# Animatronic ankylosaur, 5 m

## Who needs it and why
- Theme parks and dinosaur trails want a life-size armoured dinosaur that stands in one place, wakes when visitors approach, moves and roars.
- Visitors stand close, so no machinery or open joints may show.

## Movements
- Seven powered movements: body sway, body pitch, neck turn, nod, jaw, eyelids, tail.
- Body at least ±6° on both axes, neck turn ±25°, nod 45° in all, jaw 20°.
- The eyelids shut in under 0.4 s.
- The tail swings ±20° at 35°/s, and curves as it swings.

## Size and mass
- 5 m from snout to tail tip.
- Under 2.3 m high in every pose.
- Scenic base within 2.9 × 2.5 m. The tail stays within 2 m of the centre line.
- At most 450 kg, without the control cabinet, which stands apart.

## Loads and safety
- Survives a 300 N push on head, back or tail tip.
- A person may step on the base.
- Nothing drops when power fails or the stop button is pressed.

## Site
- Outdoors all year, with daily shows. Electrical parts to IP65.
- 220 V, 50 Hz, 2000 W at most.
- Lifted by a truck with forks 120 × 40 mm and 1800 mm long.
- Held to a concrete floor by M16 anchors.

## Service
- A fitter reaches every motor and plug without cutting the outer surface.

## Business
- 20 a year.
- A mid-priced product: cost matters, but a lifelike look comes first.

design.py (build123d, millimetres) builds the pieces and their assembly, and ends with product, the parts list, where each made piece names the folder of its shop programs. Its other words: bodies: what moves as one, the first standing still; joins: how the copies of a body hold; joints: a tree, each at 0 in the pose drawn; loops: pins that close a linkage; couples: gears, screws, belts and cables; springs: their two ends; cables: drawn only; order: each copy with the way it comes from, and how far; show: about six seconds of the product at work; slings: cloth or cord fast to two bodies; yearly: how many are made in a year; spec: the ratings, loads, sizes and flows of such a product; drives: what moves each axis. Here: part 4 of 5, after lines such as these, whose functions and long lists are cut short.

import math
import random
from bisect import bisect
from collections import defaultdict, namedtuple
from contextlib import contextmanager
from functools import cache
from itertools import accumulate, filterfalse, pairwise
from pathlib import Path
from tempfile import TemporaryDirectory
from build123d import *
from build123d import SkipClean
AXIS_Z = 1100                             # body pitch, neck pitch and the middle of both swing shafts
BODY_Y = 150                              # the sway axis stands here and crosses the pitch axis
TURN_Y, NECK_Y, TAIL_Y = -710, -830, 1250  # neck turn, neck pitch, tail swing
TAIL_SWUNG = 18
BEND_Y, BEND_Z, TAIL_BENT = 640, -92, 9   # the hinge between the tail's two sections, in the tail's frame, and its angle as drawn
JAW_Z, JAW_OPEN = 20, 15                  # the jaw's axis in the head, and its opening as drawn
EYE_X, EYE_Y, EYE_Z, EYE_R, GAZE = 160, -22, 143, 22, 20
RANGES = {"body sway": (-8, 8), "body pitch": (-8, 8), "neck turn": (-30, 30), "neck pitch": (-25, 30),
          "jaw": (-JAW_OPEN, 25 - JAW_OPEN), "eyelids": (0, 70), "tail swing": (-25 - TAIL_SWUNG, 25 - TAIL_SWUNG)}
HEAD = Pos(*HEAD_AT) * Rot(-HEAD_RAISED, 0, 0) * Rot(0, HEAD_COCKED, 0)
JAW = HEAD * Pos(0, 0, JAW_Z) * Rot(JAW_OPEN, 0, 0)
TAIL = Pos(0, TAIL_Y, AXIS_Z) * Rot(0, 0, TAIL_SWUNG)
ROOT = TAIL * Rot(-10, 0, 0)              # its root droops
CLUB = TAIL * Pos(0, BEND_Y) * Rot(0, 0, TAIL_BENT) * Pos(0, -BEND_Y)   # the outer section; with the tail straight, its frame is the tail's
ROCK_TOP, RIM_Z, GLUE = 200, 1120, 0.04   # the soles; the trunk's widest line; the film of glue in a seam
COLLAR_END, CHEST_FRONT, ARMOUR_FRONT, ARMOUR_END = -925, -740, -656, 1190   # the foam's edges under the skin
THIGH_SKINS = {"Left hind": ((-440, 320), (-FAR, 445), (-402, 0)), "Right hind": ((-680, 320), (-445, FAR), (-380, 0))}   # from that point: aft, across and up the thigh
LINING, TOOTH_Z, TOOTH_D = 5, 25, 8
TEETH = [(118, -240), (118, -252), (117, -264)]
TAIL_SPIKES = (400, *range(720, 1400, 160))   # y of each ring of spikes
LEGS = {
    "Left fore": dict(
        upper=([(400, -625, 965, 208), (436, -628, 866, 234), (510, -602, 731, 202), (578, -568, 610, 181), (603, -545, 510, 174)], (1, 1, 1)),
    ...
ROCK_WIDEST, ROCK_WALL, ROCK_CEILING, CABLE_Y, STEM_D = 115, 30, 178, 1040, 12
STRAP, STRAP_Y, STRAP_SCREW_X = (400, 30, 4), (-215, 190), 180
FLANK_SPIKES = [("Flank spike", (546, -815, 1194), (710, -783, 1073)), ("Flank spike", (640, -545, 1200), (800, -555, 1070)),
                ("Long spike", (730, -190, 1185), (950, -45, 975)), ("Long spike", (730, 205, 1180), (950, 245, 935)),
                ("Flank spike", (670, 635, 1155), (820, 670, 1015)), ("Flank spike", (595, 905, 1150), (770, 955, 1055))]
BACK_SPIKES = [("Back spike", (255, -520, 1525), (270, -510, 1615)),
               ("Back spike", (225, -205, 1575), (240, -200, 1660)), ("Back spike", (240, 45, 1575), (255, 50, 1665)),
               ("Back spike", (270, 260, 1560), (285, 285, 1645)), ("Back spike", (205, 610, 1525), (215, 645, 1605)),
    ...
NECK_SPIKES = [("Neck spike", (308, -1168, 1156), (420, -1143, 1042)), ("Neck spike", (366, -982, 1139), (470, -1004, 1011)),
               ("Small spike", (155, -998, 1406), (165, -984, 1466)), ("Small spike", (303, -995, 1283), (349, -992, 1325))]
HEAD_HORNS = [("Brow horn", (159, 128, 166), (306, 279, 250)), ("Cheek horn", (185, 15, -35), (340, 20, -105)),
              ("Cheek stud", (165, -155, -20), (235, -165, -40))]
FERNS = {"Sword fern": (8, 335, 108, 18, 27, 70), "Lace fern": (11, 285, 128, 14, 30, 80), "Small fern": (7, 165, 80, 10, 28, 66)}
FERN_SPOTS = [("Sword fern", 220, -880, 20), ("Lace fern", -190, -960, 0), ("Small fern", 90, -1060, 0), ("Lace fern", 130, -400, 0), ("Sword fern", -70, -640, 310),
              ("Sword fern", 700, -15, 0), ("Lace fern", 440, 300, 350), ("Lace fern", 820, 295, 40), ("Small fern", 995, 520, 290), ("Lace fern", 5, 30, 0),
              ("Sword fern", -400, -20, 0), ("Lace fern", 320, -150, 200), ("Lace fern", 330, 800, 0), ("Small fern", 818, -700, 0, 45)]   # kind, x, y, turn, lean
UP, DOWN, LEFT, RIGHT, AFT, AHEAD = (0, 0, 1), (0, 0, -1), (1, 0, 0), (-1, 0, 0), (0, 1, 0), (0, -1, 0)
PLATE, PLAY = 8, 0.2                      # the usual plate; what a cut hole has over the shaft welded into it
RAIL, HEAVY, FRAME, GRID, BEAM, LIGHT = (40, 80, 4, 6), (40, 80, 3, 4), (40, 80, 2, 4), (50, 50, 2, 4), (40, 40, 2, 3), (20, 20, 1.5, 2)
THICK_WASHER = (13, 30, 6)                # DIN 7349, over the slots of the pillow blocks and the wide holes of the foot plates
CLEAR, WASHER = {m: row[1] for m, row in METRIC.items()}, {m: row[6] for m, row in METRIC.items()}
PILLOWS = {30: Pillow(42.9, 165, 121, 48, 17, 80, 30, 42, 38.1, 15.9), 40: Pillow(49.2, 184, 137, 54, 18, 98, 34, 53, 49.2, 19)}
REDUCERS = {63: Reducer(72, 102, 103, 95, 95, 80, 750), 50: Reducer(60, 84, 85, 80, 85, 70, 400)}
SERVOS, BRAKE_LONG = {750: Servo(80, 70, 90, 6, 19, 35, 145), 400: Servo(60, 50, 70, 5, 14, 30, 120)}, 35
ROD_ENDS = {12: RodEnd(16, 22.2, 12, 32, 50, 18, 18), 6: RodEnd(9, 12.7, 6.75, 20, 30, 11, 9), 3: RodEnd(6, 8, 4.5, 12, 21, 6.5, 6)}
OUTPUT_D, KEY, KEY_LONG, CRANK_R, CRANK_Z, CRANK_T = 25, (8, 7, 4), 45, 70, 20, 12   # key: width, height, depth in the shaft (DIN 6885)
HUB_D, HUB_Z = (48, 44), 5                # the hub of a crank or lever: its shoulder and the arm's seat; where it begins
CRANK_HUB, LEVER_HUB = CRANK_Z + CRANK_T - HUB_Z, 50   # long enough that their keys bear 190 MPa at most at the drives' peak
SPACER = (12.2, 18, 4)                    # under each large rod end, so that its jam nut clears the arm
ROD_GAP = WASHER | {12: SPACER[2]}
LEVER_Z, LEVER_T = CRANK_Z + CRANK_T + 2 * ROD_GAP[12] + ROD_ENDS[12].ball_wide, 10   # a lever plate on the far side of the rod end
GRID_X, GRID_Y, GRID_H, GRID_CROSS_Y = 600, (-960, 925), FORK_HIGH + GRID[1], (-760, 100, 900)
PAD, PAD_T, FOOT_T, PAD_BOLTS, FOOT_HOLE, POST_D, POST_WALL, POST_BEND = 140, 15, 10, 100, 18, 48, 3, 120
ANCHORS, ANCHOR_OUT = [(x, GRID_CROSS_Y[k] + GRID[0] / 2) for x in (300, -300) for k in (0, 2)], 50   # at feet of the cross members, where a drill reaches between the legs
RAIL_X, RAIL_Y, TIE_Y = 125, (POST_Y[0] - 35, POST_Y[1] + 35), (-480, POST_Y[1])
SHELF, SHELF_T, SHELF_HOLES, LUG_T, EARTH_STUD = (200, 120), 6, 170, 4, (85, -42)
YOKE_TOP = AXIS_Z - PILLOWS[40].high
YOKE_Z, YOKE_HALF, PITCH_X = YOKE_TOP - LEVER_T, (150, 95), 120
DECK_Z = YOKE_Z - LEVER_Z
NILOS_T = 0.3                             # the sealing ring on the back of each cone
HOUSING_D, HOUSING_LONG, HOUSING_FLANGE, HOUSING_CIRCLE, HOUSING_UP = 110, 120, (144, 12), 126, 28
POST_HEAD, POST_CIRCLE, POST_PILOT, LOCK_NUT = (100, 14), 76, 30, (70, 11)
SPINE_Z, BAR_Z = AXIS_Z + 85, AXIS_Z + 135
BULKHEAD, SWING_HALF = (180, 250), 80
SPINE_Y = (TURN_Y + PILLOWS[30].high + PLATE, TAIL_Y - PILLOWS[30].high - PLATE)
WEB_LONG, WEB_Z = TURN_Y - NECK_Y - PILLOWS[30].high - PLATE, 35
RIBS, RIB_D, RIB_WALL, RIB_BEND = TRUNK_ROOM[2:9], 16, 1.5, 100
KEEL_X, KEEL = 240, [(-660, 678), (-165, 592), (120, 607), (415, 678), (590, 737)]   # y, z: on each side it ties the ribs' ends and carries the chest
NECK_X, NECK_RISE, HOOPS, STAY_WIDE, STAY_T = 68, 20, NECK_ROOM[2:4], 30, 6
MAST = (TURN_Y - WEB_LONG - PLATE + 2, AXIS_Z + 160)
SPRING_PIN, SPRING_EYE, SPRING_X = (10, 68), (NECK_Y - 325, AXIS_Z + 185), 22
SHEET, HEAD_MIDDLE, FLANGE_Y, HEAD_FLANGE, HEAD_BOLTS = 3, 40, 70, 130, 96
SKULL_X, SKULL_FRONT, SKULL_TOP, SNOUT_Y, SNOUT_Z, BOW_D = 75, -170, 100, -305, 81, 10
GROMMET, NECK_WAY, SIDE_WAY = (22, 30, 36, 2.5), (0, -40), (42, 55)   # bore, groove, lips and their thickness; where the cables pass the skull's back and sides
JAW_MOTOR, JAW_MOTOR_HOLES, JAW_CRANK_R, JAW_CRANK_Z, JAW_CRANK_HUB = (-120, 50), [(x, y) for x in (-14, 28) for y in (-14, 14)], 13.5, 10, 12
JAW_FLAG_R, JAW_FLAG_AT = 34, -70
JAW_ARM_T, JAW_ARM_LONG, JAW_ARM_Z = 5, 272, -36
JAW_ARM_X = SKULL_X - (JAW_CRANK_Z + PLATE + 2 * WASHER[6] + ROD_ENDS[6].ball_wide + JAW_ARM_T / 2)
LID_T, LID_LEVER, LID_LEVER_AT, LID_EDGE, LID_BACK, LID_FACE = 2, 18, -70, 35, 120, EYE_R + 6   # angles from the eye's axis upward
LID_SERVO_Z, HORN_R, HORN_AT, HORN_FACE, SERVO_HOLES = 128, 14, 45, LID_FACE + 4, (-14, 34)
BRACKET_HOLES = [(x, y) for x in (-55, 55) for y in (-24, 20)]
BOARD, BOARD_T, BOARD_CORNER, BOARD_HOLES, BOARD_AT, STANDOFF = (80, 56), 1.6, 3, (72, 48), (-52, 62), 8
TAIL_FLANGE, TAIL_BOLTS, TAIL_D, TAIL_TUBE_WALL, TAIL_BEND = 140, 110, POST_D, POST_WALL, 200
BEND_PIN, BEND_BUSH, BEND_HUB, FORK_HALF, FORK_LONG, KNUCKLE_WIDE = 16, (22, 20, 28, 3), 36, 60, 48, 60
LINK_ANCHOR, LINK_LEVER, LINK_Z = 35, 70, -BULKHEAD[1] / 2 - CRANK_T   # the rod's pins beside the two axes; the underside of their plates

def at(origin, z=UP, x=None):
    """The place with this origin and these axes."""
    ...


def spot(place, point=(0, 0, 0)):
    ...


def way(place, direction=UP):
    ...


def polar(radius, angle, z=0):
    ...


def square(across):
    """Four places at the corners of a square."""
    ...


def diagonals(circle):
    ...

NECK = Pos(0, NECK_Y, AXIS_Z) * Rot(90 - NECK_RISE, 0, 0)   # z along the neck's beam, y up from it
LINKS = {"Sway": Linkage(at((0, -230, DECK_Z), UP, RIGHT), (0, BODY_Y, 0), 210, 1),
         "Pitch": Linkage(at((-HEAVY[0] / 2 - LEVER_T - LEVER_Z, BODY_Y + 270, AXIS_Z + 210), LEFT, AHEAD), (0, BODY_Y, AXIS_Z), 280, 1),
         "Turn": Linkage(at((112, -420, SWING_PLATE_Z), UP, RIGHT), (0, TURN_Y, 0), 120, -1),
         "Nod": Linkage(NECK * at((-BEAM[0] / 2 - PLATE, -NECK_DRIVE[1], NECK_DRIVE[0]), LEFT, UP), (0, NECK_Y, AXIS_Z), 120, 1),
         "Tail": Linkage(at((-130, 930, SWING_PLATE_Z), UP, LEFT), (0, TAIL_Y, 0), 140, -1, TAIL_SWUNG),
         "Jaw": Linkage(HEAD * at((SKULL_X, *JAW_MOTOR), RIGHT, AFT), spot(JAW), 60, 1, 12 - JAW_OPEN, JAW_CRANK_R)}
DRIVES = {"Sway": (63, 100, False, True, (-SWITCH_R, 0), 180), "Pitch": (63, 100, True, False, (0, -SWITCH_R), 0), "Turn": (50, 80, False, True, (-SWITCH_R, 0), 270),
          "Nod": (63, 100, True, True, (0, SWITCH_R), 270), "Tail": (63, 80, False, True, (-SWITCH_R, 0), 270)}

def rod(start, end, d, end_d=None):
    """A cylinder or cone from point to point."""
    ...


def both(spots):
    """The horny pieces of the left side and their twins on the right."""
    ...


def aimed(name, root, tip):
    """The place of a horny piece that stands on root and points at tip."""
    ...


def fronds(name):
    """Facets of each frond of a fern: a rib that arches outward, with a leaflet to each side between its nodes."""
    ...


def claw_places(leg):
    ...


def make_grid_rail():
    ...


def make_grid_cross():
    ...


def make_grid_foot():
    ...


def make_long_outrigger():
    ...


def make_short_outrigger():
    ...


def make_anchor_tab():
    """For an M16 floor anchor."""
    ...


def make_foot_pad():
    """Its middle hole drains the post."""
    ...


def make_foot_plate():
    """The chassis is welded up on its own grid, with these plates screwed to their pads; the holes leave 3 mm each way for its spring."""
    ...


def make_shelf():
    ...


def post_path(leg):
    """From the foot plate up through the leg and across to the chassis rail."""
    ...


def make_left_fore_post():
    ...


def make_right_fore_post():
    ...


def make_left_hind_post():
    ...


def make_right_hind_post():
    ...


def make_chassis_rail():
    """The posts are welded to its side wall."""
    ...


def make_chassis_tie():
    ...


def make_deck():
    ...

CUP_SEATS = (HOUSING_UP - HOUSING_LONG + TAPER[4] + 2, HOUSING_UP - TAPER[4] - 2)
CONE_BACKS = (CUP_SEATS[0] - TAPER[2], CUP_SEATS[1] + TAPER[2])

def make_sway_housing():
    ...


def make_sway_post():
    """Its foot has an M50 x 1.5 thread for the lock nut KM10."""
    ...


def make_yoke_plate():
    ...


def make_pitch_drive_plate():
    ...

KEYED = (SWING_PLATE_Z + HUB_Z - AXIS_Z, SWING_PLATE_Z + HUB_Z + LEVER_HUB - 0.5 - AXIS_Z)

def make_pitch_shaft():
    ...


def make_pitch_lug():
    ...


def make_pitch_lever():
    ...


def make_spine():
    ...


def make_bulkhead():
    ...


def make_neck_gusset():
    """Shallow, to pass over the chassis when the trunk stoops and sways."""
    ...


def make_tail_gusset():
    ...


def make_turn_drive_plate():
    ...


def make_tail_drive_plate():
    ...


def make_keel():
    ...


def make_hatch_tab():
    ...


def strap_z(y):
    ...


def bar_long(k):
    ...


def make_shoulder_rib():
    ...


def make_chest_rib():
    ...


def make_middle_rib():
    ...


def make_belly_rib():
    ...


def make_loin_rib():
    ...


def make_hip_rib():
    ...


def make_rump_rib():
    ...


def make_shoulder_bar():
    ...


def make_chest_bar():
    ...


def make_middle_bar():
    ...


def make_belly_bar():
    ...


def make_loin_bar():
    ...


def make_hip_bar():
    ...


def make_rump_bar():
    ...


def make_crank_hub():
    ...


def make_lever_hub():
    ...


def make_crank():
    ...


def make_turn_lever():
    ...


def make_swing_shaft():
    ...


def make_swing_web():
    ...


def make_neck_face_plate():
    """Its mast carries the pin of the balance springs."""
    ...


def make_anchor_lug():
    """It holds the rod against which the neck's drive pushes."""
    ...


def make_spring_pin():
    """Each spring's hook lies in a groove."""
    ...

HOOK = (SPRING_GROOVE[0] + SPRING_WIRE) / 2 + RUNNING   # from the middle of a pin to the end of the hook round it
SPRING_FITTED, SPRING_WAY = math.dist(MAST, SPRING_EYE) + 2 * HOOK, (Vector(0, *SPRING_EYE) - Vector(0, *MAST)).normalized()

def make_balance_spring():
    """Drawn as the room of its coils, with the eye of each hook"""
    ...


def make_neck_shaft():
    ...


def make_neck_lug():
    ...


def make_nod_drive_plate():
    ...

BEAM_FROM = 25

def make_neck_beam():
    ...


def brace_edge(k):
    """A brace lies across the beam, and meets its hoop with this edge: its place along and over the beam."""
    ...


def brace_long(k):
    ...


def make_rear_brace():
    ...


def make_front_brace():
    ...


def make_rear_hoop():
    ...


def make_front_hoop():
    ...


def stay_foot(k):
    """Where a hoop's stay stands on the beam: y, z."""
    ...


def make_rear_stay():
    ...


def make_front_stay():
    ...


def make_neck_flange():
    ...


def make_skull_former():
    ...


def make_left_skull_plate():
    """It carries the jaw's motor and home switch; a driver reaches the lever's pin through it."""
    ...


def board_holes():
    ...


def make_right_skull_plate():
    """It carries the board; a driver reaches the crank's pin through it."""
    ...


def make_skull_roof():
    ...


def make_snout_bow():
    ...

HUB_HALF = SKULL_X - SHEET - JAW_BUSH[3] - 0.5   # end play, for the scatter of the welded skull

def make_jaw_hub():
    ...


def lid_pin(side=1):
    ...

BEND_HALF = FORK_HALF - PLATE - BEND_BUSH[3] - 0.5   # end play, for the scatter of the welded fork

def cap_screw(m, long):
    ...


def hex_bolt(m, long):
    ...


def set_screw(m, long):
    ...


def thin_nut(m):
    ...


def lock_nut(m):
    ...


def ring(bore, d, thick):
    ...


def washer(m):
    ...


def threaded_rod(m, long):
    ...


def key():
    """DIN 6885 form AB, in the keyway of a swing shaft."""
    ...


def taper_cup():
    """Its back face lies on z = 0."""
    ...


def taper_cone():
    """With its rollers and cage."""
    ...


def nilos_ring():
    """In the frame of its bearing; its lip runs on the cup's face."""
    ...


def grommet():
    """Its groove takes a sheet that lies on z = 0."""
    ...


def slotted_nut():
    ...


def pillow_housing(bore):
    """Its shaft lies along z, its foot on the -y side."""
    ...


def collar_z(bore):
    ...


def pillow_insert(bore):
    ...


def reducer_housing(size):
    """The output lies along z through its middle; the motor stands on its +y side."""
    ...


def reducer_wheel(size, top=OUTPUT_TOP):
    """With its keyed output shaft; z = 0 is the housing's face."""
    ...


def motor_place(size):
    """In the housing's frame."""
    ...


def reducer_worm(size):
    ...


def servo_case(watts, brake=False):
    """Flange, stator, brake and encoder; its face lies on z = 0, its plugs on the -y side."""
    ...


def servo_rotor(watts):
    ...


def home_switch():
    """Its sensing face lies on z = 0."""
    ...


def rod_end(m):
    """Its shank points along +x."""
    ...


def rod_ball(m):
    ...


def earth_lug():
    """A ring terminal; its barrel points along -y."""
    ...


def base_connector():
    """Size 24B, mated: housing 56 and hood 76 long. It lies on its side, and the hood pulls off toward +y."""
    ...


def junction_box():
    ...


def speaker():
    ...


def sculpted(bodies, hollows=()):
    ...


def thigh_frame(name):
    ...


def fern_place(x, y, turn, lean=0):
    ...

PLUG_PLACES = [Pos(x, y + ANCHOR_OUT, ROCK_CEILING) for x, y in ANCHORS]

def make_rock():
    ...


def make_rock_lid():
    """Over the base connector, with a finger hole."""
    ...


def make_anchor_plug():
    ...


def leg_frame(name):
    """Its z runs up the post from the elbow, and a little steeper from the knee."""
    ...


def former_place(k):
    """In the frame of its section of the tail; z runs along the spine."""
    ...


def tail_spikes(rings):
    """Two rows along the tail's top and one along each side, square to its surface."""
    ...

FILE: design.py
def fern(name):
    return sculpted([rod((0, 0, -30), (0, 0, 4), STEM_D), rod((0, 0, 2), (0, 0, 16), STEM_D + 6), *fronds(name)])


def make_sword_fern():
    return fern("Sword fern")


def make_lace_fern():
    return fern("Lace fern")


def make_small_fern():
    return fern("Small fern")


# ================================================================ putting it together
PLACES, BODIES, JOINS, STEPS, JOINTS, LOOPS, COUPLES, MOTORS = {}, {"base": []}, [], [[]], [], [], [], {}
WRAPPED = "wound"                         # a sleeve of skin is slit underneath, wound round its limb and closed there; the slit is not drawn


def copy_of(name, body, place):
    PLACES.setdefault(name, []).append(place)
    BODIES.setdefault(body, []).append(copy := f"{name}-{len(PLACES[name])}")
    return copy

def step(copies, side, travel):
    """side: the direction from which they come, a list of moves from their place outward, or WRAPPED."""
    route = {"in_place": side} if side == WRAPPED else {"path": [list(move) for move in side]} if isinstance(side, list) else {"from": list(side), "travel": travel}
    STEPS[-1].append({"put": copies} | (route if STEPS[-1] else {}))


def put(name, body, places, side=None, travel=60, **joins):
    """Copies of a piece go in, by default along their own z, and are joined to others; gives the first one's name."""
    places = places if isinstance(places, list) else [places]
    copies = [copy_of(name, body, place) for place in places]
    step(copies, side or way(places[0]), travel)
    JOINS.extend([copy, other, kind] for copy in copies for kind, others in joins.items() for other in (others if isinstance(others, list) else [others]))
    return copies[0]


def put_unit(parts, side, travel=60):
    """The parts (name, body, place) of one bought unit go in together."""
    step(copies := [copy_of(*part) for part in parts], side, travel)
    return copies


@contextmanager
def group(name, side, travel=0):
    STEPS.append([])
    yield
    steps = STEPS.pop()
    STEPS[0].append({"group": name, "steps": steps})
    step([f"@{name}"], side, travel)


def hinge(name, on, moves, place, **more):
    JOINTS.append({"name": name, "type": "hinge", "on": on, "moves": moves, "at": list(place.position), "axis": list(way(place))} | more)


def main_axis(name, on, moves, place):
    hinge(name, on, moves, place, range=list(RANGES[name]))


OVER = Rot(180, 0, 0)


def spread(place, points, z=0):
    return [place * Pos(x, y, z) for x, y in points]


def screw(m, long, body, places):
    """Socket screws, each on a washer."""
    put(f"Washer M{m}", body, places, travel=10)
    put(f"Screw M{m}x{long}", body, [p * Pos(0, 0, WASHER[m]) for p in places], travel=long + 5)


def bolt(m, long, body, places, grip, middle=None):
    """Hexagon bolts with a washer under the head and a lock nut; in a narrow gap round a middle, the nuts come in from the side."""
    kind, thick = ("Thick washer", THICK_WASHER[2]) if m == 12 else (f"Washer M{m}", WASHER[m])
    put(kind, body, places, travel=20)
    put(f"Bolt M{m}x{long}", body, [p * Pos(0, 0, thick) for p in places], travel=long + 5)
    nuts = [p * Pos(0, 0, -grip) * OVER for p in places]
    for nut in nuts if middle else [nuts]:
        put(f"Lock nut M{m}", body, nut, middle and [way(nut) * 16, (0, 0, 5 * (nut.position.Z - middle))], 22)


def slide_on_pillows(bore, fixed, moving, places):
    for place in places:
        put_unit([(f"Pillow block {bore}", fixed, place), (f"Insert {bore}", moving, place)], way(place), 70)
        put("Set screw M6x6", moving, place * at((0, bore / 2 + 6, collar_z(bore)), AFT), travel=15)


def bolt_pillows(bore, body, places, thick):
    p = PILLOWS[bore]
    bolt(12, 50 if bore == 30 else 55, body, [place * at((s * p.bolts / 2, p.foot - p.high, 0), AFT) for place in places for s in (1, -1)], p.foot + thick)


def pillow_pair(shaft, apart):
    """Two pillow blocks, collars outward, on a shaft whose -y faces their feet."""
    return [shaft * Pos(0, 0, apart), shaft * Rot(0, 180, 0) * Pos(0, 0, apart)]


def fit_arm(name, body, place):
    """A crank or lever with its hub, whose foot comes to this place. The tail's crank has the longer hub of the levers."""
    hub, long = ("Crank hub", CRANK_HUB) if name == "Crank" and body != "tail crank" else ("Lever hub", LEVER_HUB)
    with group(f"{body} arm", way(place), long + 5):
        put(name, body, place * Pos(0, 0, CRANK_Z - HUB_Z), travel=long, weld=put(hub, body, place))
    put("End washer", body, place * Pos(0, 0, long), travel=10)
    put("Screw M10x20", body, place * Pos(0, 0, long + 2.5), travel=25)


def fit_switch(name, body, place, thick, face):
    """A home switch between two nuts, in a plate that lies on this place."""
    with group(f"{name} switch", way(place), 55):
        put("Home switch", body, place * Pos(0, 0, face))
        put("Switch nut", body, place * Pos(0, 0, thick), travel=15)
    put("Switch nut", body, place * OVER, travel=42)


def rod_long(m, between):
    return round(between - 2 * (ROD_ENDS[m].long - ROD_ENDS[m].screwed))


def push_rod(name, m, frame, ends, face, moves=((0, 0, 40),), then=None):
    """A threaded rod with two rod ends. ends: body and pin of the arm that carries it, then of the arm that closes the loop;
    face: the height of the arms' faces. A third entry is the thickness of a lever plate on the rod's far side. then fits the second arm, once the rod hangs on the first."""
    e, body = ROD_ENDS[m], f"{name.lower()} rod"
    z, along = face + ROD_GAP[m] + e.ball_wide / 2, ends[1][1] - ends[0][1]
    eyes = [frame * at(pin + Vector(0, 0, z), UP, along * s) for (_, pin, *_), s in zip(ends, (1, -1))]
    pins = [eye * (OVER if len(end) > 2 else Pos()) for eye, end in zip(eyes, ends)]
    with group(body, [way(frame, move) for move in moves]):
        put(f"{name} rod", body, eyes[0] * at(((along.length - rod_long(m, along.length)) / 2, 0, 0), RIGHT))
        for eye, end in zip(eyes, ends):
            put(f"Thin nut M{m}", body, eye * at((e.long, 0, 0), LEFT), way(eye, RIGHT), 3 * m)
            put_unit([(f"Rod end M{m}", body, eye), (f"Rod ball M{m}", end[0], eye)], way(eye, RIGHT), 2 * m + 5)
    for pin, (owner, _, *thick) in zip(pins, ends):
        if then and pin is pins[1]:
            then()
        put("Rod spacer" if m == 12 else f"Washer M{m}", owner, pin * Pos(0, 0, -e.ball_wide / 2 - ROD_GAP[m]), way(pin, RIGHT), 3 * m)
        if owner.endswith("lid"):
            put("Lid screw", owner, pin * Pos(0, 0, e.ball_wide / 2), [way(pin) * 19, way(HEAD) * 150])
        else:
            put({12: "Screw M12x35", 6: "Screw M6x20", 3: "Screw M3x10"}[m], owner, pin * Pos(0, 0, e.ball_wide / 2), travel=3 * m + 3)
        if thick:
            put(f"Thin nut M{m}", owner, pin * Pos(0, 0, -e.ball_wide / 2 - ROD_GAP[m] - thick[0]) * OVER, travel=m)
    hinge(body, ends[0][0], body, eyes[0])
    LOOPS.append({"between": [body, ends[1][0]], "at": list(eyes[1].position), "axis": list(way(frame))})
    ROD_LENGTHS[name] = m, rod_long(m, along.length)


ROD_LENGTHS, MOTOR_PLACES = {}, {}


def servo_drive(name, host, far, route=(), lever_plate=None):
    """Servo, worm reducer, crank, home switch and push rod of a main axis. route: the drive's way out from behind its plate;
    lever_plate: the rod's way out from under one."""
    link, (size, ratio, brake, over, switch, plugs) = LINKS[name], DRIVES[name]
    reducer, frame, crank, rotor = REDUCERS[size], link.frame, f"{name.lower()} crank", f"{name.lower()} rotor"
    servo, housing, arm = SERVOS[reducer.watts], frame * Pos(0, 0, -reducer.deep / 2) * (OVER if over else Pos()), frame * Rot(0, 0, link.crank_at)
    motor, kind = housing * motor_place(size), f"Servo {reducer.watts} W" + " with brake" * brake
    MOTOR_PLACES[name] = motor * Rot(0, 0, plugs)
    with group(f"{name.lower()} drive", [way(frame, DOWN) * (68 if name == "Tail" else 45), *route]):
        _, wheel, worm = put_unit([(f"{name} reducer", host, housing), (f"{name} worm wheel", crank, arm), (f"{name} worm", rotor, housing)], UP)
        MOTORS[name] = put_unit([(kind, host, MOTOR_PLACES[name]), (f"{kind} rotor", rotor, motor)], way(motor, DOWN), servo.shaft_long + 5)
        put(f"Screw M{servo.screw}x16", host, spread(motor * OVER, diagonals(servo.circle), 8), travel=20)
    put("Screw M8x20", host, spread(frame, diagonals(reducer.circle), PLATE), travel=25)
    fit_switch(name.lower(), host, frame * Pos(*switch), PLATE, CRANK_Z - 2)
    fit_arm("Crank", crank, arm * Pos(0, 0, HUB_Z))
    hinge(crank, host, crank, frame)
    hinge(rotor, host, rotor, motor)
    COUPLES.append({"follows": rotor, "drive": crank, "ratio": ratio, "between": [worm, wheel], "unit": True})
    push_rod(name, 12, frame, [(crank, link.crank_pin), (far, link.lever_pin, *([LEVER_T] if lever_plate else []))], CRANK_Z + CRANK_T, [lever_plate or (0, 0, 40)])


def shelved(name, body, shelf):
    put(name, body, shelf * Pos(0, 0, SHELF_T))
    screw(5, 10, body, spread(shelf, [(-SHELF_HOLES / 2, 0), (SHELF_HOLES / 2, 0)], SHELF_T + LUG_T))
    if name != "Speaker":
        put("Earth lug", body, shelf * Pos(*EARTH_STUD, SHELF_T), travel=10)
        screw(5, 8, body, [shelf * Pos(*EARTH_STUD, SHELF_T + 1)])


CONNECTOR_SHELF = Pos(GRID_X + 130, GRID_CROSS_Y[2], GRID_H)
BOX_SHELF, SPEAKER_SHELF = Pos(0, 655, SPINE_Z + HEAVY[1] / 2), Pos(0, -175, SPINE_Z + HEAVY[1] / 2)


def build_base():
    z, inner = GRID_H - GRID[1] / 2, GRID_X - GRID[0] / 2
    left = put("Grid rail", "base", at((GRID_X, GRID_Y[0], z), AFT, LEFT))
    crosses = put("Grid cross", "base", [at((-inner, y, z), LEFT, AFT) for y in GRID_CROSS_Y], UP, 100, weld=left)
    right = put("Grid rail", "base", at((-GRID_X, GRID_Y[0], z), AFT, LEFT), RIGHT, weld=[f"Grid cross-{k}" for k in (1, 2, 3)])
    feet = {leg: LEGS[leg]["parting"][0][:2] for leg in LEGS}
    long = put("Long outrigger", "base", at((inner + GRID[0], feet["Left hind"][1], z), LEFT, AFT), weld=left)
    short = put("Short outrigger", "base", at((-inner - GRID[0], feet["Right hind"][1], z), RIGHT, AFT), weld=right)
    for x, y in ANCHORS:
        foot = put("Grid foot", "base", Pos(x, y - GRID[0] / 2), AFT, weld=f"Grid cross-{1 if y < 0 else 3}")
        put("Anchor tab", "base", at((x, y, 0), UP, AFT), UP, 100, weld=foot)
    for (x, y), under in zip(feet.values(), (left, right, long, short)):
        put("Grid foot", "base", Pos(x if y > 0 else math.copysign(GRID_X, x), y), AHEAD, weld=under)
        put("Foot pad", "base", Pos(x, y, GRID_H), weld=under)
    put("Shelf", "base", CONNECTOR_SHELF, weld=long)
    shelved("Base connector", "base", CONNECTOR_SHELF)
    rock = put("Rock", "base", Pos(), travel=220, glue=[left, right, crosses])
    put("Rock lid", "base", Pos(), rests=rock)
    put("Anchor plug", "base", PLUG_PLACES, rests=rock)


def build_chassis():
    z, inner = DECK_Z - HEAVY[1] / 2, RAIL_X - HEAVY[0] / 2
    with group("chassis", UP, 200):
        left = put("Chassis rail", "base", at((RAIL_X, RAIL_Y[0], z), AFT, LEFT))
        put("Chassis tie", "base", [at((-inner, y, z), LEFT, AFT) for y in TIE_Y], RIGHT, weld=left)
        right = put("Chassis rail", "base", at((-RAIL_X, RAIL_Y[0], z), AFT, LEFT), RIGHT, weld=["Chassis tie-1", "Chassis tie-2"])
        put("Deck", "base", LINKS["Sway"].frame, weld=[left, right])
        for leg in LEGS:
            foot = post_path(leg)[0]
            tube = put(f"{leg} post", "base", Pos(foot), LEFT if foot.X > 0 else RIGHT, weld=left if foot.X > 0 else right)
            put("Foot plate", "base", Pos(foot) * Pos(0, 0, -FOOT_T), DOWN, weld=tube)
    holes = [p for leg in LEGS for p in spread(Pos(post_path(leg)[0]), square(PAD_BOLTS))]
    put("Thick washer", "base", holes, travel=10)
    put("Screw M12x30", "base", [p * Pos(0, 0, THICK_WASHER[2]) for p in holes], travel=35)


def build_sway():
    axis = Pos(0, BODY_Y, DECK_Z + PLATE)
    seats = axis * Pos(0, 0, CUP_SEATS[1]), axis * Pos(0, 0, CUP_SEATS[0]) * OVER
    with group("sway bearing", UP, 130):
        housing = put("Sway housing", "base", axis)
        for seat in seats:   # each cone goes in with its cup; in truth the upper one is first pressed on the post, over its ring
            cup, _ = put_unit([("Taper cup", "base", seat), ("Taper cone", "yoke", seat)], way(seat), 30)
            JOINS.append([cup, housing, "press"])
    put("Screw M8x20", "base", spread(axis, diagonals(HOUSING_CIRCLE), HOUSING_FLANGE[1]), travel=40)
    put("Nilos ring", "yoke", seats[0], travel=20)
    put("Sway post", "yoke", axis, travel=160, press="Taper cone-1")
    put("Nilos ring", "yoke", seats[1], travel=25)
    put("Lock nut KM10", "yoke", axis * Pos(0, 0, CONE_BACKS[0] - NILOS_T) * OVER, travel=20)
    with group("yoke", UP, 30):
        put("Pitch drive plate", "yoke", LINKS["Pitch"].frame, UP, weld=put("Yoke plate", "yoke", Pos(0, BODY_Y, YOKE_Z)))
    put("Screw M10x20", "yoke", spread(Pos(0, BODY_Y), diagonals(POST_CIRCLE), YOKE_TOP), travel=25)
    main_axis("body sway", "base", "yoke", axis)
    servo_drive("Sway", "base", "yoke", lever_plate=(-100, 0, 0))


RIB_NAMES = ("Shoulder", "Chest", "Middle", "Belly", "Loin", "Hip", "Rump")


def build_trunk():
    shaft, half = at((0, BODY_Y, AXIS_Z), LEFT, AFT), HEAVY[0] / 2
    pillows = pillow_pair(shaft, PITCH_X)
    with group("trunk frame", [(0, 0, 215), (0, 130, 0), (0, 0, 700)]):
        spine = put("Spine", "trunk", at((0, SPINE_Y[0], SPINE_Z), AFT, LEFT))
        lugs = [put("Pitch lug", "trunk", shaft * Pos(0, 0, half), weld=spine), put("Pitch lever", "trunk", shaft * Pos(0, 0, -half - LEVER_T), RIGHT, weld=spine)]
        put("Pitch shaft", "trunk", shaft, travel=200, weld=lugs)
        for name, y, out in zip(("Neck", "Tail"), SPINE_Y, (-1, 1)):
            bulkhead = put("Bulkhead", "trunk", at((0, y, AXIS_Z), (0, out, 0), (-out, 0, 0)), weld=spine)
            for side in (1, -1):
                put(f"{name} gusset", "trunk", at((side * (half + SHEET / 2) + out * SHEET / 2, y, AXIS_Z), (-out, 0, 0), (0, -out, 0)), (side, 0, 0), weld=[spine, bulkhead])
        put("Link anchor", "trunk", Pos(0, TAIL_Y, AXIS_Z + LINK_Z), DOWN, weld=bulkhead)
        put("Turn drive plate", "trunk", LINKS["Turn"].frame, LEFT, weld=spine)
        put("Tail drive plate", "trunk", LINKS["Tail"].frame, RIGHT, weld=spine)
        put("Shelf", "trunk", [BOX_SHELF, SPEAKER_SHELF], weld=spine)
        for k, (name, (y, *_)) in enumerate(zip(RIB_NAMES, RIBS)):
            bar = put(f"{name} bar", "trunk", at((-bar_long(k) / 2, y - (RIB_D + LIGHT[0]) / 2, BAR_Z), LEFT, AFT), UP, weld=spine)
            put(f"{name} rib", "trunk", Pos(0, y, RIM_Z), AFT, 40, weld=bar)
        for side in (1, -1):
            keel = put("Keel", "trunk", Pos(side * KEEL_X), (-side, 0, 0), weld=[f"{name} rib-1" for name in RIB_NAMES[1:5]])
            put("Hatch tab", "trunk", [at((side * STRAP_SCREW_X, y, strap_z(y) + STRAP[2]), UP, (side, 0, 0)) for y in STRAP_Y], (-side, 0, 0), weld=keel)
        slide_on_pillows(40, "yoke", "trunk", pillows)
    bolt_pillows(40, "yoke", pillows, LEVER_T)
    main_axis("body pitch", "yoke", "trunk", shaft)
    servo_drive("Pitch", "yoke", "trunk", lever_plate=(320, 0, 0))
    shelved("Junction box", "trunk", BOX_SHELF)
    shelved("Speaker", "trunk", SPEAKER_SHELF)


def swing(name, body, root, turned_by, face):
    """The upright shaft of neck or tail, in two pillow blocks on a bulkhead. root: its -y points away from the trunk."""
    link = LINKS[name]
    keyed = at(root.position, UP, way(link.frame, polar(1, link.lever_at)))
    pillows = pillow_pair(root * Rot(0, 0, 180 - turned_by), SWING_HALF + PILLOWS[30].short)
    with group(f"{body} root", way(pillows[0], AFT), 150):
        shaft = put("Swing shaft", body, keyed)
        webs = [put("Swing web", body, root * Pos(0, 0, s * WEB_Z - PLATE / 2), (0, 0, s), 130, weld=shaft) for s in (1, -1)]
        face(webs)
        slide_on_pillows(30, "trunk", body, pillows)
    bolt_pillows(30, "trunk", pillows, PLATE)
    put("Key", body, keyed, way(keyed, LEFT), 10)
    fit_arm(f"{name} lever", body, keyed * Pos(0, 0, KEYED[0]))
    servo_drive(name, "trunk", body, [way(link.frame, (-120, 0, 0)), way(pillows[0], (0, 700, 0))])


def neck_face(webs):
    face = put("Neck face plate", "neck yoke", at((0, TURN_Y - WEB_LONG, AXIS_Z), AHEAD, LEFT), weld=webs)
    put("Anchor lug", "neck yoke", at((spot(LINKS["Nod"].frame).X + LEVER_Z, NECK_Y, AXIS_Z), LEFT, AFT), AHEAD, weld=face)
    put("Spring pin", "neck yoke", at((0, *MAST), LEFT), UP, weld=face)


def head_plane(y):
    """Across the head, facing the snout."""
    return HEAD * at((0, y, 0), AHEAD, LEFT)


def build_neck():
    swing("Turn", "neck yoke", Pos(0, TURN_Y, AXIS_Z), 0, neck_face)
    main_axis("neck turn", "trunk", "neck yoke", Pos(0, TURN_Y, AXIS_Z))
    shaft = at((0, NECK_Y, AXIS_Z), RIGHT, UP) * Rot(0, 0, 180)
    pillows = pillow_pair(shaft, NECK_X)
    with group("neck beam", AHEAD, 150):
        beam = put("Neck beam", "neck", NECK * Pos(0, 0, BEAM_FROM))
        lugs = [put("Neck lug", "neck", NECK * at((BEAM[0] / 2, 0, 0), LEFT, UP), weld=beam), put("Nod drive plate", "neck", LINKS["Nod"].frame, RIGHT, weld=beam)]
        put("Neck shaft", "neck", shaft, travel=130, weld=lugs)
        put("Neck flange", "neck", head_plane(FLANGE_Y + PLATE), weld=beam)
        for k, name in enumerate(("Rear", "Front")):
            stay_copy = put(f"{name} stay", "neck", at((-STAY_T / 2, *stay_foot(k)), LEFT, AFT), UP, weld=beam)
            hoop = put(f"{name} hoop", "neck", Pos(0, HOOPS[k][0], RIM_Z), AHEAD, 40, weld=stay_copy)
            put(f"{name} brace", "neck", brace_edge(k) * at((-brace_long(k) / 2, -LIGHT[1] / 2, LIGHT[0] / 2 - 0.3 * LIGHT[3]), LEFT, AFT), LEFT, 700, weld=[beam, hoop])
        put("Spring pin", "neck", at((0, *SPRING_EYE), LEFT), weld="Front stay-1")
        slide_on_pillows(30, "neck yoke", "neck", pillows)
    for pillow in pillows:
        bolt_pillows(30, "neck yoke", [pillow], PLATE)
    main_axis("neck pitch", "neck yoke", "neck", shaft)
    for side in (1, -1):
        put("Balance spring", "neck yoke", at(Vector(side * SPRING_X, *MAST) - SPRING_WAY * HOOK, SPRING_WAY, SPRING_WAY.cross(Vector(LEFT))), (side, 0, 0), 30)
    servo_drive("Nod", "neck", "neck yoke", [way(NECK, (0, -450, 0))], (0, 80, 0))


def build_jaw():
    link, axis, side = LINKS["Jaw"], JAW * Plane.YZ.location, way(HEAD, LEFT)
    with group("jaw frame", way(HEAD, DOWN), 160):
        hub = put("Jaw hub", "jaw", axis)
        arms = [put(f"{name} jaw arm", "jaw", axis * Pos(0, 0, s * JAW_ARM_X - JAW_ARM_T / 2), side * s, weld=hub) for name, s in (("Left", 1), ("Right", -1))]
        put("Jaw tie", "jaw", JAW * at((0, -JAW_ARM_LONG, JAW_ARM_Z), AHEAD, LEFT), weld=arms)
        for end in (axis, axis * OVER):
            put("Jaw bush", "jaw", end * Pos(0, 0, HUB_HALF), travel=20, press=hub)
    pin = HEAD * at((0, 0, JAW_Z), LEFT)
    put("Jaw pin", "neck", pin * Pos(0, 0, SKULL_X), travel=175)
    put("Washer M10", "neck", pin * OVER * Pos(0, 0, SKULL_X), travel=20)
    put("Lock nut M10", "neck", pin * OVER * Pos(0, 0, SKULL_X + WASHER[10]), travel=20)
    main_axis("jaw", "neck", "jaw", axis)
    arm = link.frame * Rot(0, 0, link.crank_at)
    MOTORS["Jaw"] = put_unit([("Jaw motor", "neck", link.frame), ("Jaw motor shaft", "jaw crank", arm)], side, 25)
    put("Screw M4x10", "neck", spread(link.frame, JAW_MOTOR_HOLES, SHEET), travel=15)
    fit_switch("jaw", "neck", link.frame * Pos(0, -JAW_FLAG_R), SHEET, JAW_CRANK_Z - 1)
    put("Jaw crank", "jaw crank", arm * Pos(0, 0, JAW_CRANK_Z), [way(arm) * 12, way(HEAD, DOWN) * 30, way(HEAD, AHEAD) * 300])
    put("Set screw M4x20", "jaw crank", arm * at((0, 11, JAW_CRANK_Z + PLATE / 2), AFT), [way(arm, AFT) * 25, way(HEAD, DOWN) * 300])
    hinge("jaw crank", "neck", "jaw crank", link.frame)
    push_rod("Jaw", 6, link.frame, [("jaw crank", link.crank_pin), ("jaw", link.lever_pin, JAW_ARM_T)], JAW_CRANK_Z + PLATE, [(-45, 0, 0), (0, 250, 0)])


def build_eyes():
    roof, frame = HEAD * Pos(0, EYE_Y, SKULL_TOP + SHEET), HEAD * at((0, EYE_Y + HORN_FACE, LID_SERVO_Z), AFT, LEFT)
    with group("eye unit", way(HEAD), 60):
        bracket = put("Eye bracket", "neck", roof)
        MOTORS["Eyelids"] = put_unit([("Lid servo", "neck", frame), ("Lid servo horn", "lid horn", frame * Rot(0, 0, -HORN_AT))], way(frame), 40)
        put("Tapping screw", "neck", spread(frame, [(x, y) for x in SERVO_HOLES for y in (-5, 5)], -15.5), travel=12)
        for name, s in (("Left", 1), ("Right", -1)):
            centre, body = HEAD * Pos(s * EYE_X, EYE_Y, EYE_Z), f"{name.lower()} lid"
            eye = put("Eye", "neck", centre * Rot(0, 90 - 90 * s, 0), way(HEAD, (s, 0, 0)), 20, glue=bracket)
            put(f"{name} eyelid", body, centre, way(HEAD), 50)
            put("Lid pin", "neck", centre * at((0, 1 - LID_FACE, 0), AFT), way(HEAD, AHEAD), glue=eye)
    screw(3, 8, "neck", spread(roof, BRACKET_HOLES, 4))
    main_axis("eyelids", "neck", "left lid", HEAD * at((EYE_X, EYE_Y, EYE_Z), AFT))
    hinge("right eyelid", "neck", "right lid", HEAD * at((-EYE_X, EYE_Y, EYE_Z), AHEAD))
    hinge("lid horn", "neck", "lid horn", frame)
    for name, s in (("Left", 1), ("Right", -1)):
        pin = spot(frame.inverse() * HEAD, Vector(s * EYE_X, EYE_Y, EYE_Z) + lid_pin(s))
        push_rod(f"{name} lid", 3, frame, [("lid horn", polar(s * HORN_R, -HORN_AT)), (f"{name.lower()} lid", pin)], 0, [(0, 0, 15), (0, -60, 0)])


BOARD_PLACE = HEAD * at((SHEET - SKULL_X - STANDOFF, *BOARD_AT), RIGHT, AFT)


def build_head():
    with group("skull frame", way(HEAD, AHEAD), 60):
        back = put("Skull former", "neck", head_plane(FLANGE_Y))
        sides = [put(f"{name} skull plate", "neck", HEAD * at((x, 0, 0), LEFT, AFT), way(HEAD, AHEAD), weld=back) for name, x in (("Left", SKULL_X - SHEET), ("Right", -SKULL_X))]
        put("Skull roof", "neck", HEAD * Pos(0, 0, SKULL_TOP), weld=[back, *sides])
        put("Snout bow", "neck", HEAD * Pos(0, 0, SNOUT_Z), way(HEAD, AHEAD), weld=sides)
        put("Standoff", "neck", spread(BOARD_PLACE, board_holes(), -STANDOFF), way(HEAD, LEFT), 15, press=sides[1])   # self-clinching, drawn without their heads
        for place in (head_plane(FLANGE_Y) * Pos(*NECK_WAY), HEAD * at((SKULL_X, *SIDE_WAY), RIGHT), HEAD * at((-SKULL_X, *SIDE_WAY), LEFT)):
            put("Grommet", "neck", place, travel=12)
    put("Screw M8x12", "neck", spread(head_plane(FLANGE_Y - SHEET), square(HEAD_BOLTS)), travel=20)
    build_jaw()
    build_eyes()
    put("Head board", "neck", BOARD_PLACE, travel=20)
    put("Screw M3x6", "neck", spread(BOARD_PLACE, board_holes(), BOARD_T), travel=10)


def build_club(fork, knuckle):
    with group("club frame", way(CLUB, AFT), 80):
        hub = put("Bend hub", "club", knuckle)
        lugs = [put("Hub lug", "club", knuckle * Pos(0, 0, BEND_HALF - PLATE - 4), weld=hub), put("Bend lever", "club", knuckle * Pos(0, 0, LINK_Z - BEND_Z), DOWN, weld=hub)]
        end = put("Knuckle plate", "club", knuckle * at((0, -FORK_LONG, 0), AHEAD, LEFT), weld=lugs)
        spine = put("Club spine", "club", CLUB, way(CLUB, AFT), weld=end)
        for k, name in enumerate(("Middle", "Handle", "Club"), 1):
            put(f"{name} former", "club", CLUB * former_place(k), way(CLUB * former_place(k), AFT), 200, weld=spine)
        for face in (knuckle, knuckle * OVER):
            put("Bend bush", "club", face * Pos(0, 0, BEND_HALF), travel=30, press=hub)
    put("Bend pin", "tail", fork * Pos(0, 0, FORK_HALF), travel=145)
    put("Washer M12", "tail", fork * OVER * Pos(0, 0, FORK_HALF), travel=25)
    put("Lock nut M12", "tail", fork * OVER * Pos(0, 0, FORK_HALF + WASHER[12]), travel=25)
    hinge("tail bend", "tail", "club", fork)


def build_tail():
    flange, fork, knuckle = TAIL * at((0, WEB_LONG, 0), AFT, RIGHT), TAIL * Pos(0, BEND_Y, BEND_Z), CLUB * Pos(0, BEND_Y, BEND_Z) * Rot(0, 0, 180)
    swing("Tail", "tail", TAIL * Rot(0, 0, 180), TAIL_SWUNG, lambda webs: put("Tail flange", "tail", flange, weld=webs))
    main_axis("tail swing", "trunk", "tail", TAIL)
    with group("tail frame", way(flange), 60):
        spine = put("Tail spine", "tail", TAIL)
        put("Tail flange", "tail", flange * Pos(0, 0, PLATE), way(flange, DOWN), weld=spine)
        put("Root former", "tail", TAIL * former_place(0), way(TAIL * former_place(0), AFT), 200, weld=spine)
        end = put("Knuckle plate", "tail", fork * at((0, -FORK_LONG, 0), AHEAD, LEFT), way(fork, AFT), weld=spine)
        put("Fork lug", "tail", [fork * Pos(0, 0, z) for z in (-FORK_HALF, FORK_HALF - PLATE)], way(fork, AFT), weld=end)
    bolt(10, 30, "tail", spread(flange, square(TAIL_BOLTS), 2 * PLATE), 2 * PLATE, AXIS_Z)
    put("Tail root", "tail", ROOT, way(ROOT, AFT), 650, glue="Root former-1")
    under = Pos(0, TAIL_Y, AXIS_Z + LINK_Z) * OVER
    pin = spot(under.inverse() * knuckle, (LINK_LEVER, 0, LINK_Z - BEND_Z))
    push_rod("Bend", 12, under, [("trunk", Vector(LINK_ANCHOR, 0)), ("club", pin)], 0, [(0, 0, 5), tuple((pin - Vector(LINK_ANCHOR, 0)) * 1.2)], lambda: build_club(fork, knuckle))


def set_horns(spots, body, frame, bed):
    """bed gives the foam piece under a root."""
    for name, root, tip in spots:
        put(name, body, frame * aimed(name, root, tip), travel=30, glue=bed(Vector(root)))


def dress():
    """The foam goes on when all welding is done and the bare frame has run."""
    ribs = [f"{name} rib-1" for name in RIB_NAMES]
    flanks = [put(f"{name} flank", "trunk", Pos(), side, 300, glue=[*ribs[1:5], keel]) for name, side, keel in (("Left", LEFT, "Keel-1"), ("Right", RIGHT, "Keel-2"))]
    with group("hatch", DOWN, 100):
        put("Hatch strap", "trunk", [Pos(0, y, strap_z(y)) for y in STRAP_Y], glue=put("Belly hatch", "trunk", Pos()))
    screw(6, 16, "trunk", [Pos(s * STRAP_SCREW_X, y, strap_z(y)) * OVER for s in (1, -1) for y in STRAP_Y])
    chest = put("Chest", "trunk", Pos(), DOWN, 150, glue=[*flanks, "Keel-1", "Keel-2"])
    rump = put("Rump", "trunk", Pos(), AFT, 700, glue=[*flanks, ribs[6]])
    for name in LEGS:
        limb_copy = put(f"{name} leg", "base", leg_frame(name), LEFT if name.startswith("Left") else RIGHT, 400, glue=[f"{name} post-1", "Rock-1"])
        for place in claw_places(LEGS[name]):
            put("Claw", "base", place, travel=30, glue=limb_copy)
    formers = [f"{name} former-1" for name in ("Middle", "Handle", "Club")]
    left = put("Left tail", "club", CLUB, way(CLUB, LEFT), 250, glue=formers)
    right = put("Right tail", "club", CLUB, way(CLUB, RIGHT), 250, glue=[left, *formers])
    set_horns(tail_spikes(TAIL_SPIKES[:1]), "tail", TAIL, lambda root: "Tail root-1")
    set_horns(tail_spikes(TAIL_SPIKES[1:]), "club", CLUB, lambda root: left if root.X > 0 else right)
    chin = put("Chin", "jaw", JAW, way(JAW, DOWN), 80, glue=["Left jaw arm-1", "Right jaw arm-1"])
    lining = put("Mouth lining", "jaw", JAW, glue=chin)
    put("Tongue", "jaw", JAW, glue=lining)
    put("Tooth", "jaw", [JAW * Pos(s * x, y, TOOTH_Z) for s in (1, -1) for x, y in TEETH], travel=20, glue=lining)
    cheeks = [put(f"{name} cheek", "neck", HEAD, way(HEAD, side), 150, glue="Skull former-1") for name, side in (("Left", LEFT), ("Right", RIGHT))]
    beak = put("Beak", "neck", HEAD, way(HEAD, AHEAD), 150, glue=["Snout bow-1", *cheeks])
    put("Palate", "neck", HEAD, [way(HEAD, DOWN) * 24, way(HEAD, AHEAD) * 150], 150, glue=beak)
    crown = put("Crown", "neck", HEAD, travel=150, glue=["Skull former-1", *cheeks])   # by glued-on hook-and-loop tape: it lifts off over board, eyes and jaw motor
    throat = put("Throat", "neck", Pos(), (0, -0.8, -0.6), 400, glue=["Front hoop-1", *cheeks])
    collar = put("Collar", "neck", Pos(), travel=320, glue=["Rear hoop-1", "Front hoop-1", throat, *cheeks])
    armour = put("Armour", "trunk", Pos(), travel=500, glue=[*ribs, *flanks])
    # Each skin is bonded to the foam along its edges, which are feathered with silicone; in between it slides on the foam.
    # Zips in the folds open the nape over both neck drives and the springs, the shoulders over the sway drive, and the hips over the junction box and the drives of pitch and tail; not drawn
    jowls = put("Jaw skin", "neck", JAW, WRAPPED, glue=[chin, *cheeks])
    breast = put("Breast skin", "trunk", Pos(), WRAPPED, glue=[throat, chest, armour, *flanks, "Left fore leg-1", "Right fore leg-1"])
    nape = put("Nape skin", "trunk", Pos(), WRAPPED, glue=[collar, armour], sew=breast)
    for name, side in zip(THIGH_SKINS, flanks):
        put(f"{name} skin", "trunk", thigh_frame(name), WRAPPED, glue=[f"{name} leg-1", armour, side, rump])
    put("Tail skin", "trunk", Pos(), WRAPPED, glue=[armour, rump, "Tail root-1"])
    put("Bend skin", "tail", TAIL, WRAPPED, glue=["Tail root-1", left, right])
    set_horns(both(HEAD_HORNS), "neck", HEAD, lambda root: crown if root.Z > EYE_Z else [cheeks[root.X < 0], jowls])
    set_horns(both(NECK_SPIKES), "neck", Pos(), lambda root: collar)
    set_horns(both(FLANK_SPIKES + BACK_SPIKES), "trunk", Pos(), lambda root: [armour, nape] if root.Y < ARMOUR_FRONT else armour)
    for name, *where in sorted(FERN_SPOTS, key=lambda fern: FERNS[fern[0]][1]):
        put(name, "base", fern_place(*where), travel=32, glue="Rock-1")


for stage in (build_base, build_chassis, build_sway, build_trunk, build_neck, build_head, build_tail, dress):
    stage()

if __name__ == "__main__":
    assembly = Compound(children=[
        *[place * piece for piece in [make_grid_rail()] for place in PLACES["Grid rail"]],  # Grid rail
        *[place * piece for piece in [make_grid_cross()] for place in PLACES["Grid cross"]],  # Grid cross
        *[place * piece for piece in [make_long_outrigger()] for place in PLACES["Long outrigger"]],  # Long outrigger
        *[place * piece for piece in [make_short_outrigger()] for place in PLACES["Short outrigger"]],  # Short outrigger
        *[place * piece for piece in [make_grid_foot()] for place in PLACES["Grid foot"]],  # Grid foot
        *[place * piece for piece in [make_anchor_tab()] for place in PLACES["Anchor tab"]],  # Anchor tab
        *[place * piece for piece in [make_foot_pad()] for place in PLACES["Foot pad"]],  # Foot pad
        *[place * piece for piece in [make_shelf()] for place in PLACES["Shelf"]],  # Shelf
        *[place * piece for piece in [base_connector()] for place in PLACES["Base connector"]],  # Base connector
        *[place * piece for piece in [washer(5)] for place in PLACES["Washer M5"]],  # Washer M5
        *[place * piece for piece in [cap_screw(5, 10)] for place in PLACES["Screw M5x10"]],  # Screw M5x10
        *[place * piece for piece in [earth_lug()] for place in PLACES["Earth lug"]],  # Earth lug
        *[place * piece for piece in [cap_screw(5, 8)] for place in PLACES["Screw M5x8"]],  # Screw M5x8
        *[place * piece for piece in [make_rock()] for place in PLACES["Rock"]],  # Rock
        *[place * piece for piece in [make_rock_lid()] for place in PLACES["Rock lid"]],  # Rock lid
        *[place * piece for piece in [make_anchor_plug()] for place in PLACES["Anchor plug"]],  # Anchor plug
        *[place * piece for piece in [make_chassis_rail()] for place in PLACES["Chassis rail"]],  # Chassis rail
        *[place * piece for piece in [make_chassis_tie()] for place in PLACES["Chassis tie"]],  # Chassis tie
        *[place * piece for piece in [make_deck()] for place in PLACES["Deck"]],  # Deck
        *[place * piece for piece in [make_left_fore_post()] for place in PLACES["Left fore post"]],  # Left fore post

        *[place * piece for piece in [make_foot_plate()] for place in PLACES["Foot plate"]],  # Foot plate
        *[place * piece for piece in [make_right_fore_post()] for place in PLACES["Right fore post"]],  # Right fore post
        *[place * piece for piece in [make_left_hind_post()] for place in PLACES["Left hind post"]],  # Left hind post
        *[place * piece for piece in [make_right_hind_post()] for place in PLACES["Right hind post"]],  # Right hind post
        *[place * piece for piece in [cap_screw(12, 30)] for place in PLACES["Screw M12x30"]],  # Screw M12x30
        *[place * piece for piece in [make_sway_housing()] for place in PLACES["Sway housing"]],  # Sway housing
        *[place * piece for piece in [taper_cup()] for place in PLACES["Taper cup"]],  # Taper cup
        *[place * piece for piece in [taper_cone()] for place in PLACES["Taper cone"]],  # Taper cone
        *[place * piece for piece in [cap_screw(8, 20)] for place in PLACES["Screw M8x20"]],  # Screw M8x20
        *[place * piece for piece in [nilos_ring()] for place in PLACES["Nilos ring"]],  # Nilos ring
        *[place * piece for piece in [make_sway_post()] for place in PLACES["Sway post"]],  # Sway post
        *[place * piece for piece in [slotted_nut()] for place in PLACES["Lock nut KM10"]],  # Lock nut KM10
        *[place * piece for piece in [make_yoke_plate()] for place in PLACES["Yoke plate"]],  # Yoke plate
        *[place * piece for piece in [make_pitch_drive_plate()] for place in PLACES["Pitch drive plate"]],  # Pitch drive plate
        *[place * piece for piece in [cap_screw(10, 20)] for place in PLACES["Screw M10x20"]],  # Screw M10x20
        *[place * piece for piece in [reducer_housing(DRIVES["Sway"][0])] for place in PLACES["Sway reducer"]],  # Sway reducer
        *[place * piece for piece in [reducer_wheel(DRIVES["Sway"][0])] for place in PLACES["Sway worm wheel"]],  # Sway worm wheel
        *[place * piece for piece in [reducer_worm(DRIVES["Sway"][0])] for place in PLACES["Sway worm"]],  # Sway worm
        *[place * piece for piece in [servo_case(750)] for place in PLACES["Servo 750 W"]],  # Servo 750 W
        *[place * piece for piece in [servo_rotor(750)] for place in PLACES["Servo 750 W rotor"]],  # Servo 750 W rotor
        *[place * piece for piece in [cap_screw(6, 16)] for place in PLACES["Screw M6x16"]],  # Screw M6x16
        *[place * piece for piece in [home_switch()] for place in PLACES["Home switch"]],  # Home switch
        *[place * piece for piece in [thin_nut(12)] for place in PLACES["Switch nut"]],  # Switch nut
        *[place * piece for piece in [make_crank_hub()] for place in PLACES["Crank hub"]],  # Crank hub
        *[place * piece for piece in [make_crank()] for place in PLACES["Crank"]],  # Crank
        *[place * piece for piece in [ring(10.5, 30, 2.5)] for place in PLACES["End washer"]],  # End washer
        *[place * piece for piece in [threaded_rod(*ROD_LENGTHS["Sway"])] for place in PLACES["Sway rod"]],  # Sway rod
        *[place * piece for piece in [thin_nut(12)] for place in PLACES["Thin nut M12"]],  # Thin nut M12
        *[place * piece for piece in [rod_end(12)] for place in PLACES["Rod end M12"]],  # Rod end M12
        *[place * piece for piece in [rod_ball(12)] for place in PLACES["Rod ball M12"]],  # Rod ball M12
        *[place * piece for piece in [ring(*SPACER)] for place in PLACES["Rod spacer"]],  # Rod spacer
        *[place * piece for piece in [cap_screw(12, 35)] for place in PLACES["Screw M12x35"]],  # Screw M12x35
        *[place * piece for piece in [make_spine()] for place in PLACES["Spine"]],  # Spine
        *[place * piece for piece in [make_pitch_lug()] for place in PLACES["Pitch lug"]],  # Pitch lug
        *[place * piece for piece in [make_pitch_lever()] for place in PLACES["Pitch lever"]],  # Pitch lever
        *[place * piece for piece in [make_pitch_shaft()] for place in PLACES["Pitch shaft"]],  # Pitch shaft
        *[place * piece for piece in [make_bulkhead()] for place in PLACES["Bulkhead"]],  # Bulkhead
        *[place * piece for piece in [make_neck_gusset()] for place in PLACES["Neck gusset"]],  # Neck gusset
        *[place * piece for piece in [make_tail_gusset()] for place in PLACES["Tail gusset"]],  # Tail gusset
        *[place * piece for piece in [make_turn_drive_plate()] for place in PLACES["Turn drive plate"]],  # Turn drive plate
        *[place * piece for piece in [make_tail_drive_plate()] for place in PLACES["Tail drive plate"]],  # Tail drive plate
        *[place * piece for piece in [make_shoulder_bar()] for place in PLACES["Shoulder bar"]],  # Shoulder bar
        *[place * piece for piece in [make_shoulder_rib()] for place in PLACES["Shoulder rib"]],  # Shoulder rib
        *[place * piece for piece in [make_chest_bar()] for place in PLACES["Chest bar"]],  # Chest bar
        *[place * piece for piece in [make_chest_rib()] for place in PLACES["Chest rib"]],  # Chest rib
        *[place * piece for piece in [make_middle_bar()] for place in PLACES["Middle bar"]],  # Middle bar
        *[place * piece for piece in [make_middle_rib()] for place in PLACES["Middle rib"]],  # Middle rib
        *[place * piece for piece in [make_belly_bar()] for place in PLACES["Belly bar"]],  # Belly bar
        *[place * piece for piece in [make_belly_rib()] for place in PLACES["Belly rib"]],  # Belly rib
        *[place * piece for piece in [make_loin_bar()] for place in PLACES["Loin bar"]],  # Loin bar
        *[place * piece for piece in [make_loin_rib()] for place in PLACES["Loin rib"]],  # Loin rib
        *[place * piece for piece in [make_hip_bar()] for place in PLACES["Hip bar"]],  # Hip bar
        *[place * piece for piece in [make_hip_rib()] for place in PLACES["Hip rib"]],  # Hip rib
        *[place * piece for piece in [make_rump_bar()] for place in PLACES["Rump bar"]],  # Rump bar
        *[place * piece for piece in [make_rump_rib()] for place in PLACES["Rump rib"]],  # Rump rib
        *[place * piece for piece in [make_keel()] for place in PLACES["Keel"]],  # Keel
        *[place * piece for piece in [make_hatch_tab()] for place in PLACES["Hatch tab"]],  # Hatch tab
        *[place * piece for piece in [pillow_housing(40)] for place in PLACES["Pillow block 40"]],  # Pillow block 40
        *[place * piece for piece in [pillow_insert(40)] for place in PLACES["Insert 40"]],  # Insert 40
        *[place * piece for piece in [set_screw(6, 6)] for place in PLACES["Set screw M6x6"]],  # Set screw M6x6
        *[place * piece for piece in [ring(*THICK_WASHER)] for place in PLACES["Thick washer"]],  # Thick washer
        *[place * piece for piece in [hex_bolt(12, 55)] for place in PLACES["Bolt M12x55"]],  # Bolt M12x55
        *[place * piece for piece in [lock_nut(12)] for place in PLACES["Lock nut M12"]],  # Lock nut M12
        *[place * piece for piece in [reducer_housing(DRIVES["Pitch"][0])] for place in PLACES["Pitch reducer"]],  # Pitch reducer
        *[place * piece for piece in [reducer_wheel(DRIVES["Pitch"][0])] for place in PLACES["Pitch worm wheel"]],  # Pitch worm wheel
        *[place * piece for piece in [reducer_worm(DRIVES["Pitch"][0])] for place in PLACES["Pitch worm"]],  # Pitch worm
        *[place * piece for piece in [servo_case(750, True)] for place in PLACES["Servo 750 W with brake"]],  # Servo 750 W with brake
        *[place * piece for piece in [servo_rotor(750)] for place in PLACES["Servo 750 W with brake rotor"]],  # Servo 750 W with brake rotor
        *[place * piece for piece in [threaded_rod(*ROD_LENGTHS["Pitch"])] for place in PLACES["Pitch rod"]],  # Pitch rod
        *[place * piece for piece in [junction_box()] for place in PLACES["Junction box"]],  # Junction box
        *[place * piece for piece in [speaker()] for place in PLACES["Speaker"]],  # Speaker
        *[place * piece for piece in [make_swing_shaft()] for place in PLACES["Swing shaft"]],  # Swing shaft
        *[place * piece for piece in [make_swing_web()] for place in PLACES["Swing web"]],  # Swing web
        *[place * piece for piece in [make_neck_face_plate()] for place in PLACES["Neck face plate"]],  # Neck face plate
        *[place * piece for piece in [make_anchor_lug()] for place in PLACES["Anchor lug"]],  # Anchor lug
        *[place * piece for piece in [make_spring_pin()] for place in PLACES["Spring pin"]],  # Spring pin
        *[place * piece for piece in [pillow_housing(30)] for place in PLACES["Pillow block 30"]],  # Pillow block 30
        *[place * piece for piece in [pillow_insert(30)] for place in PLACES["Insert 30"]],  # Insert 30
        *[place * piece for piece in [hex_bolt(12, 50)] for place in PLACES["Bolt M12x50"]],  # Bolt M12x50
        *[place * piece for piece in [key()] for place in PLACES["Key"]],  # Key
        *[place * piece for piece in [make_lever_hub()] for place in PLACES["Lever hub"]],  # Lever hub
        *[place * piece for piece in [make_turn_lever()] for place in PLACES["Turn lever"]],  # Turn lever
        *[place * piece for piece in [reducer_housing(DRIVES["Turn"][0])] for place in PLACES["Turn reducer"]],  # Turn reducer
        *[place * piece for piece in [reducer_wheel(DRIVES["Turn"][0])] for place in PLACES["Turn worm wheel"]],  # Turn worm wheel
        *[place * piece for piece in [reducer_worm(DRIVES["Turn"][0])] for place in PLACES["Turn worm"]],  # Turn worm
        *[place * piece for piece in [servo_case(400)] for place in PLACES["Servo 400 W"]],  # Servo 400 W
        *[place * piece for piece in [servo_rotor(400)] for place in PLACES["Servo 400 W rotor"]],  # Servo 400 W rotor
        *[place * piece for piece in [cap_screw(5, 16)] for place in PLACES["Screw M5x16"]],  # Screw M5x16
        *[place * piece for piece in [threaded_rod(*ROD_LENGTHS["Turn"])] for place in PLACES["Turn rod"]],  # Turn rod
        *[place * piece for piece in [make_neck_beam()] for place in PLACES["Neck beam"]],  # Neck beam
        *[place * piece for piece in [make_neck_lug()] for place in PLACES["Neck lug"]],  # Neck lug
        *[place * piece for piece in [make_nod_drive_plate()] for place in PLACES["Nod drive plate"]],  # Nod drive plate
        *[place * piece for piece in [make_neck_shaft()] for place in PLACES["Neck shaft"]],  # Neck shaft
        *[place * piece for piece in [make_neck_flange()] for place in PLACES["Neck flange"]],  # Neck flange
        *[place * piece for piece in [make_rear_stay()] for place in PLACES["Rear stay"]],  # Rear stay
        *[place * piece for piece in [make_rear_hoop()] for place in PLACES["Rear hoop"]],  # Rear hoop
        *[place * piece for piece in [make_rear_brace()] for place in PLACES["Rear brace"]],  # Rear brace
        *[place * piece for piece in [make_front_stay()] for place in PLACES["Front stay"]],  # Front stay
        *[place * piece for piece in [make_front_hoop()] for place in PLACES["Front hoop"]],  # Front hoop
        *[place * piece for piece in [make_front_brace()] for place in PLACES["Front brace"]],  # Front brace
        *[place * piece for piece in [make_balance_spring()] for place in PLACES["Balance spring"]],  # Balance spring
        *[place * piece for piece in [reducer_housing(DRIVES["Nod"][0])] for place in PLACES["Nod reducer"]],  # Nod reducer
        *[place * piece for piece in [reducer_wheel(DRIVES["Nod"][0])] for place in PLACES["Nod worm wheel"]],  # Nod worm wheel
        *[place * piece for piece in [reducer_worm(DRIVES["Nod"][0])] for place in PLACES["Nod worm"]],  # Nod worm
        *[place * piece for piece in [threaded_rod(*ROD_LENGTHS["Nod"])] for place in PLACES["Nod rod"]],  # Nod rod
        *[place * piece for piece in [make_skull_former()] for place in PLACES["Skull former"]],  # Skull former
        *[place * piece for piece in [make_left_skull_plate()] for place in PLACES["Left skull plate"]],  # Left skull plate
        *[place * piece for piece in [make_right_skull_plate()] for place in PLACES["Right skull plate"]],  # Right skull plate
        *[place * piece for piece in [make_skull_roof()] for place in PLACES["Skull roof"]],  # Skull roof
        *[place * piece for piece in [make_snout_bow()] for place in PLACES["Snout bow"]],  # Snout bow
        *[place * piece for piece in [ring(3, 4.2, STANDOFF)] for place in PLACES["Standoff"]],  # Standoff
        *[place * piece for piece in [grommet()] for place in PLACES["Grommet"]],  # Grommet
        *[place * piece for piece in [cap_screw(8, 12)] for place in PLACES["Screw M8x12"]],  # Screw M8x12
        *[place * piece for piece in [make_jaw_hub()] for place in PLACES["Jaw hub"]],  # Jaw hub
